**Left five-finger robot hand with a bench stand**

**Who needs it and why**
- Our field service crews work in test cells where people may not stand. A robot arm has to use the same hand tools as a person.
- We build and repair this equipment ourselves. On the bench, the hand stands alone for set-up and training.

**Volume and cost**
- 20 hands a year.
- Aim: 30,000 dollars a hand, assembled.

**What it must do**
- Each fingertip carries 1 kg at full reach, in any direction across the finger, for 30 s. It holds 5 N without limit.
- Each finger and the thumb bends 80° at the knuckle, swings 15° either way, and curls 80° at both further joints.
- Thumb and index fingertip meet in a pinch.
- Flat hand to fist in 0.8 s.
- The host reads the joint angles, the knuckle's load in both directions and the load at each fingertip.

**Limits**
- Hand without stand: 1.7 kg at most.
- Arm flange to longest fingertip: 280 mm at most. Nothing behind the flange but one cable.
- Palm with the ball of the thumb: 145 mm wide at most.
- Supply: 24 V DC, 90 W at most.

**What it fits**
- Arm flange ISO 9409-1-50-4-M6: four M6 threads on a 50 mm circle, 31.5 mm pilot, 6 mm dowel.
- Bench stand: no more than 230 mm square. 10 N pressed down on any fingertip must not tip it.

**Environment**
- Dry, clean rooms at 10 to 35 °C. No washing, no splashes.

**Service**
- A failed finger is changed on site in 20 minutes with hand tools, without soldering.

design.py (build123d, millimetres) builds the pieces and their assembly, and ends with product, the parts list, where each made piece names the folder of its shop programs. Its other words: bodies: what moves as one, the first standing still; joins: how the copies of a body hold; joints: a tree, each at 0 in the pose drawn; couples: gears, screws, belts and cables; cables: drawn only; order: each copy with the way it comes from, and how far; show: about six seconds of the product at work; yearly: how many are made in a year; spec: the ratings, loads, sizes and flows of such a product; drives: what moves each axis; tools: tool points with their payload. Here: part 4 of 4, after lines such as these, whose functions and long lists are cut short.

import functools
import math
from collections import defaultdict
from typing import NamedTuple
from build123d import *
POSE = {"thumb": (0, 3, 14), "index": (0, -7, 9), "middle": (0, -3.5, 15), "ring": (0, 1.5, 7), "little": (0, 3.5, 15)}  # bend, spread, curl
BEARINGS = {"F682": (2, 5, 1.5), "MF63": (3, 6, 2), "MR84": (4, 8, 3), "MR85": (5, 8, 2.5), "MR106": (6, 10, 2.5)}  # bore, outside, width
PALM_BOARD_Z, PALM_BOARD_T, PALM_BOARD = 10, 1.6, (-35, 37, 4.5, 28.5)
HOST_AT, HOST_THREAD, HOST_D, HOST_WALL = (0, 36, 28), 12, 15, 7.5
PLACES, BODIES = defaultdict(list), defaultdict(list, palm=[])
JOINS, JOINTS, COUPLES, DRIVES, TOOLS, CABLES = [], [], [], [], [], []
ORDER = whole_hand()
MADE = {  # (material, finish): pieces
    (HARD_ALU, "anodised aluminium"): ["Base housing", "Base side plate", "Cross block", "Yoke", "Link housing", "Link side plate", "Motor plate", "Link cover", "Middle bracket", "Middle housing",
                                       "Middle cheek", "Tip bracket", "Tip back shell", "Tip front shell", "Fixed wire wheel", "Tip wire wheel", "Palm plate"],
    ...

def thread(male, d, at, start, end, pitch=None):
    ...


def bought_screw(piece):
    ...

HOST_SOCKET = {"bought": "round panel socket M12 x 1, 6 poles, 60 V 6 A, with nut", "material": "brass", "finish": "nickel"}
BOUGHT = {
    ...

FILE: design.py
    "Contact block": {"bought": "target connector for spring pins, 6 gold pads, 8 across, 2 A a pad", "material": "PBT-GF30", "finish": "black plastic", "grams": 0.5},
    "Board socket": {"bought": "keyed wire-to-board socket, 6 poles, 1 mm pitch, 1 A a pole", "material": "PA6", "finish": "white plastic", "grams": 0.15},
    "Lead plug": {"bought": "keyed crimp plug, 6 poles, 1 mm pitch, 1 A a pole", "material": "PA6", "finish": "white plastic", "grams": 0.1},
    "Supply socket": {"bought": "keyed wire-to-board socket, 4 poles, 2 mm pitch, 3 A a pole", "material": "PA6", "finish": "white plastic", "grams": 0.35},
    "Supply plug": {"bought": "keyed crimp plug, 4 poles, 2 mm pitch, 3 A a pole", "material": "PA6", "finish": "white plastic", "grams": 0.25},
    "Host socket": {**HOST_SOCKET, "grams": 6, "threads": [thread(True, HOST_THREAD, Pos(), 0, -10, 1)]},
    "Host nut": {"bought": "panel nut M12 x 1", "material": "brass", "finish": "nickel", "grams": 1.2, "threads": [thread(False, HOST_THREAD, Pos(), 0, 2.5, 1)]},
    "Host plug": {"bought": "round keyed cable plug, 6 poles, 60 V 6 A", "material": "PA6", "finish": "black plastic", "grams": 9},
    "Spacer": {"bought": "hexagon spacer M2.5 x 10, male and female", "material": "brass", "finish": "nickel",
               "threads": [thread(True, 2.5, Pos(), 0, -5), thread(False, 2.5, Pos(), PALM_BOARD_Z, PALM_BOARD_Z - 6)]},
    **{f"Bearing {size} {ring} ring": {"bought": f"miniature ball bearing {size}, {a} x {b} x {c}", "material": "bearing steel 100Cr6", "finish": "steel"}
       for size, (a, b, c) in BEARINGS.items() for ring in ("inner", "outer")},
    **{piece: bought_screw(piece) for piece in PLACES if " screw " in piece},
}


def gesture(seconds, **fingers):
    return {"move": {f"{finger} {joint}": to - drawn for finger, pose in POSE.items() for joint, to, drawn in zip(("bend", "spread", "curl"), fingers.get(finger, pose), pose)}, "seconds": seconds}


product = {
    "name": "DLR/HIT Hand II five-finger robot hand, left",
    "yearly": 20,
    "pieces": {**{piece: {"folder": piece.lower().replace(" ", "_"), "material": material, "finish": finish} for (material, finish), pieces in MADE.items() for piece in pieces}, **BOUGHT},
    "bodies": BODIES,
    "joins": JOINS,
    "joints": JOINTS,
    "couples": COUPLES,
    "drives": DRIVES,
    "tools": TOOLS,
    # Rails: 24 V 4 A for the motors, from a fused outside supply through the stop button's relay, and 24 V 0.5 A for the logic, both by the host cable (0.5 mm2 cores).
    #   From the host socket the motor rail goes on by four cores of 0.25 mm2 to the 2 mm plug, logic and data by cores of 0.08 mm2 to a 1 mm plug.
    #   On the palm board the logic rail passes a diode and 2.2 ohms, so that it can be plugged in live, and each rail has a suppressor.
    #   Each board steps the logic rail down to its own 3.3 V 0.5 A, and to 1.2 V for a gate array. The stop button cuts the motor rail; there are no brakes and no fan.
    # Data: half duplex on one pair, with no clock wire; each gate array has a 48 MHz oscillator. The host cable's pair ends in 120 ohms on the palm board.
    #   On the palm, logic and link boards each socket of a data pair has a TVS array to ground
    # To each finger: palm board socket, plug, six-core lead (0.08 mm2, 0.7 across each), contact block, spring pins, connection board, a straight flex to the logic board; 0.71 A at the current limits.
    # Knuckle motors A and B with their Hall sensors: one flex each to a three-phase bridge (2.5 A) on the logic board. Two potentiometers: one flex each to its converter.
    # Five wires cross the knuckle to the link board. Motor C with its Hall sensors: a flex to that board's bridge. Knuckle gauges, two half bridges: a flex to its amplifiers.
    # Each bridge has a shunt, which a converter reads, and cuts off at its limit. From that current and a thermistor on each of the two boards the logic reckons the windings' heat,
    #   and falls back to the rated 0.14 A: a fingertip holds 10 N for about a minute, and 6 N for good. It holds a stalled knuckle motor to 0.17 A, for the belt's sake.
    # Tip gauges, a half bridge: a flex to the amplifier on the sensor board, which also carries the angle chip; one flex goes from there through the middle joint to the link board.
    #   These two are tails of that board; every other lead ends in a socket. The link board's processor trims the zero of all three amplifiers.
    "cables": CABLES,
    "order": ORDER,
    "show": [
        gesture(0.9, thumb=(0, 8, 0), index=(0, -16, 0), middle=(0, -5, 0), ring=(0, 6, 0), little=(0, 17, 0)),
        gesture(1.2, thumb=(12, 6, 10), index=(30.6, -10, 10), middle=(12, 0, 12), ring=(6, 4, 8), little=(0, 9, 5)),
        gesture(0.8, thumb=(0, 6, 0), index=(0, -4, 0), middle=(0, 0, 0), ring=(0, 2, 0), little=(0, 5, 0)),
        gesture(1.3, thumb=(6, -6, 10), index=(12, -4, 28), middle=(18, 0, 30), ring=(24, 3, 32), little=(28, 7, 34)),
        gesture(1.3, thumb=(0, 10, 4), index=(0, -4, 0), middle=(55, 2, 55), ring=(58, 8, 55), little=(62, 14, 55)),
        gesture(1.2),
    ],
    "spec": {"grams": 2090, "volts": 24, "watts": 90, "mates": [["Wrist ring-1", "PCD 50"]]},
}
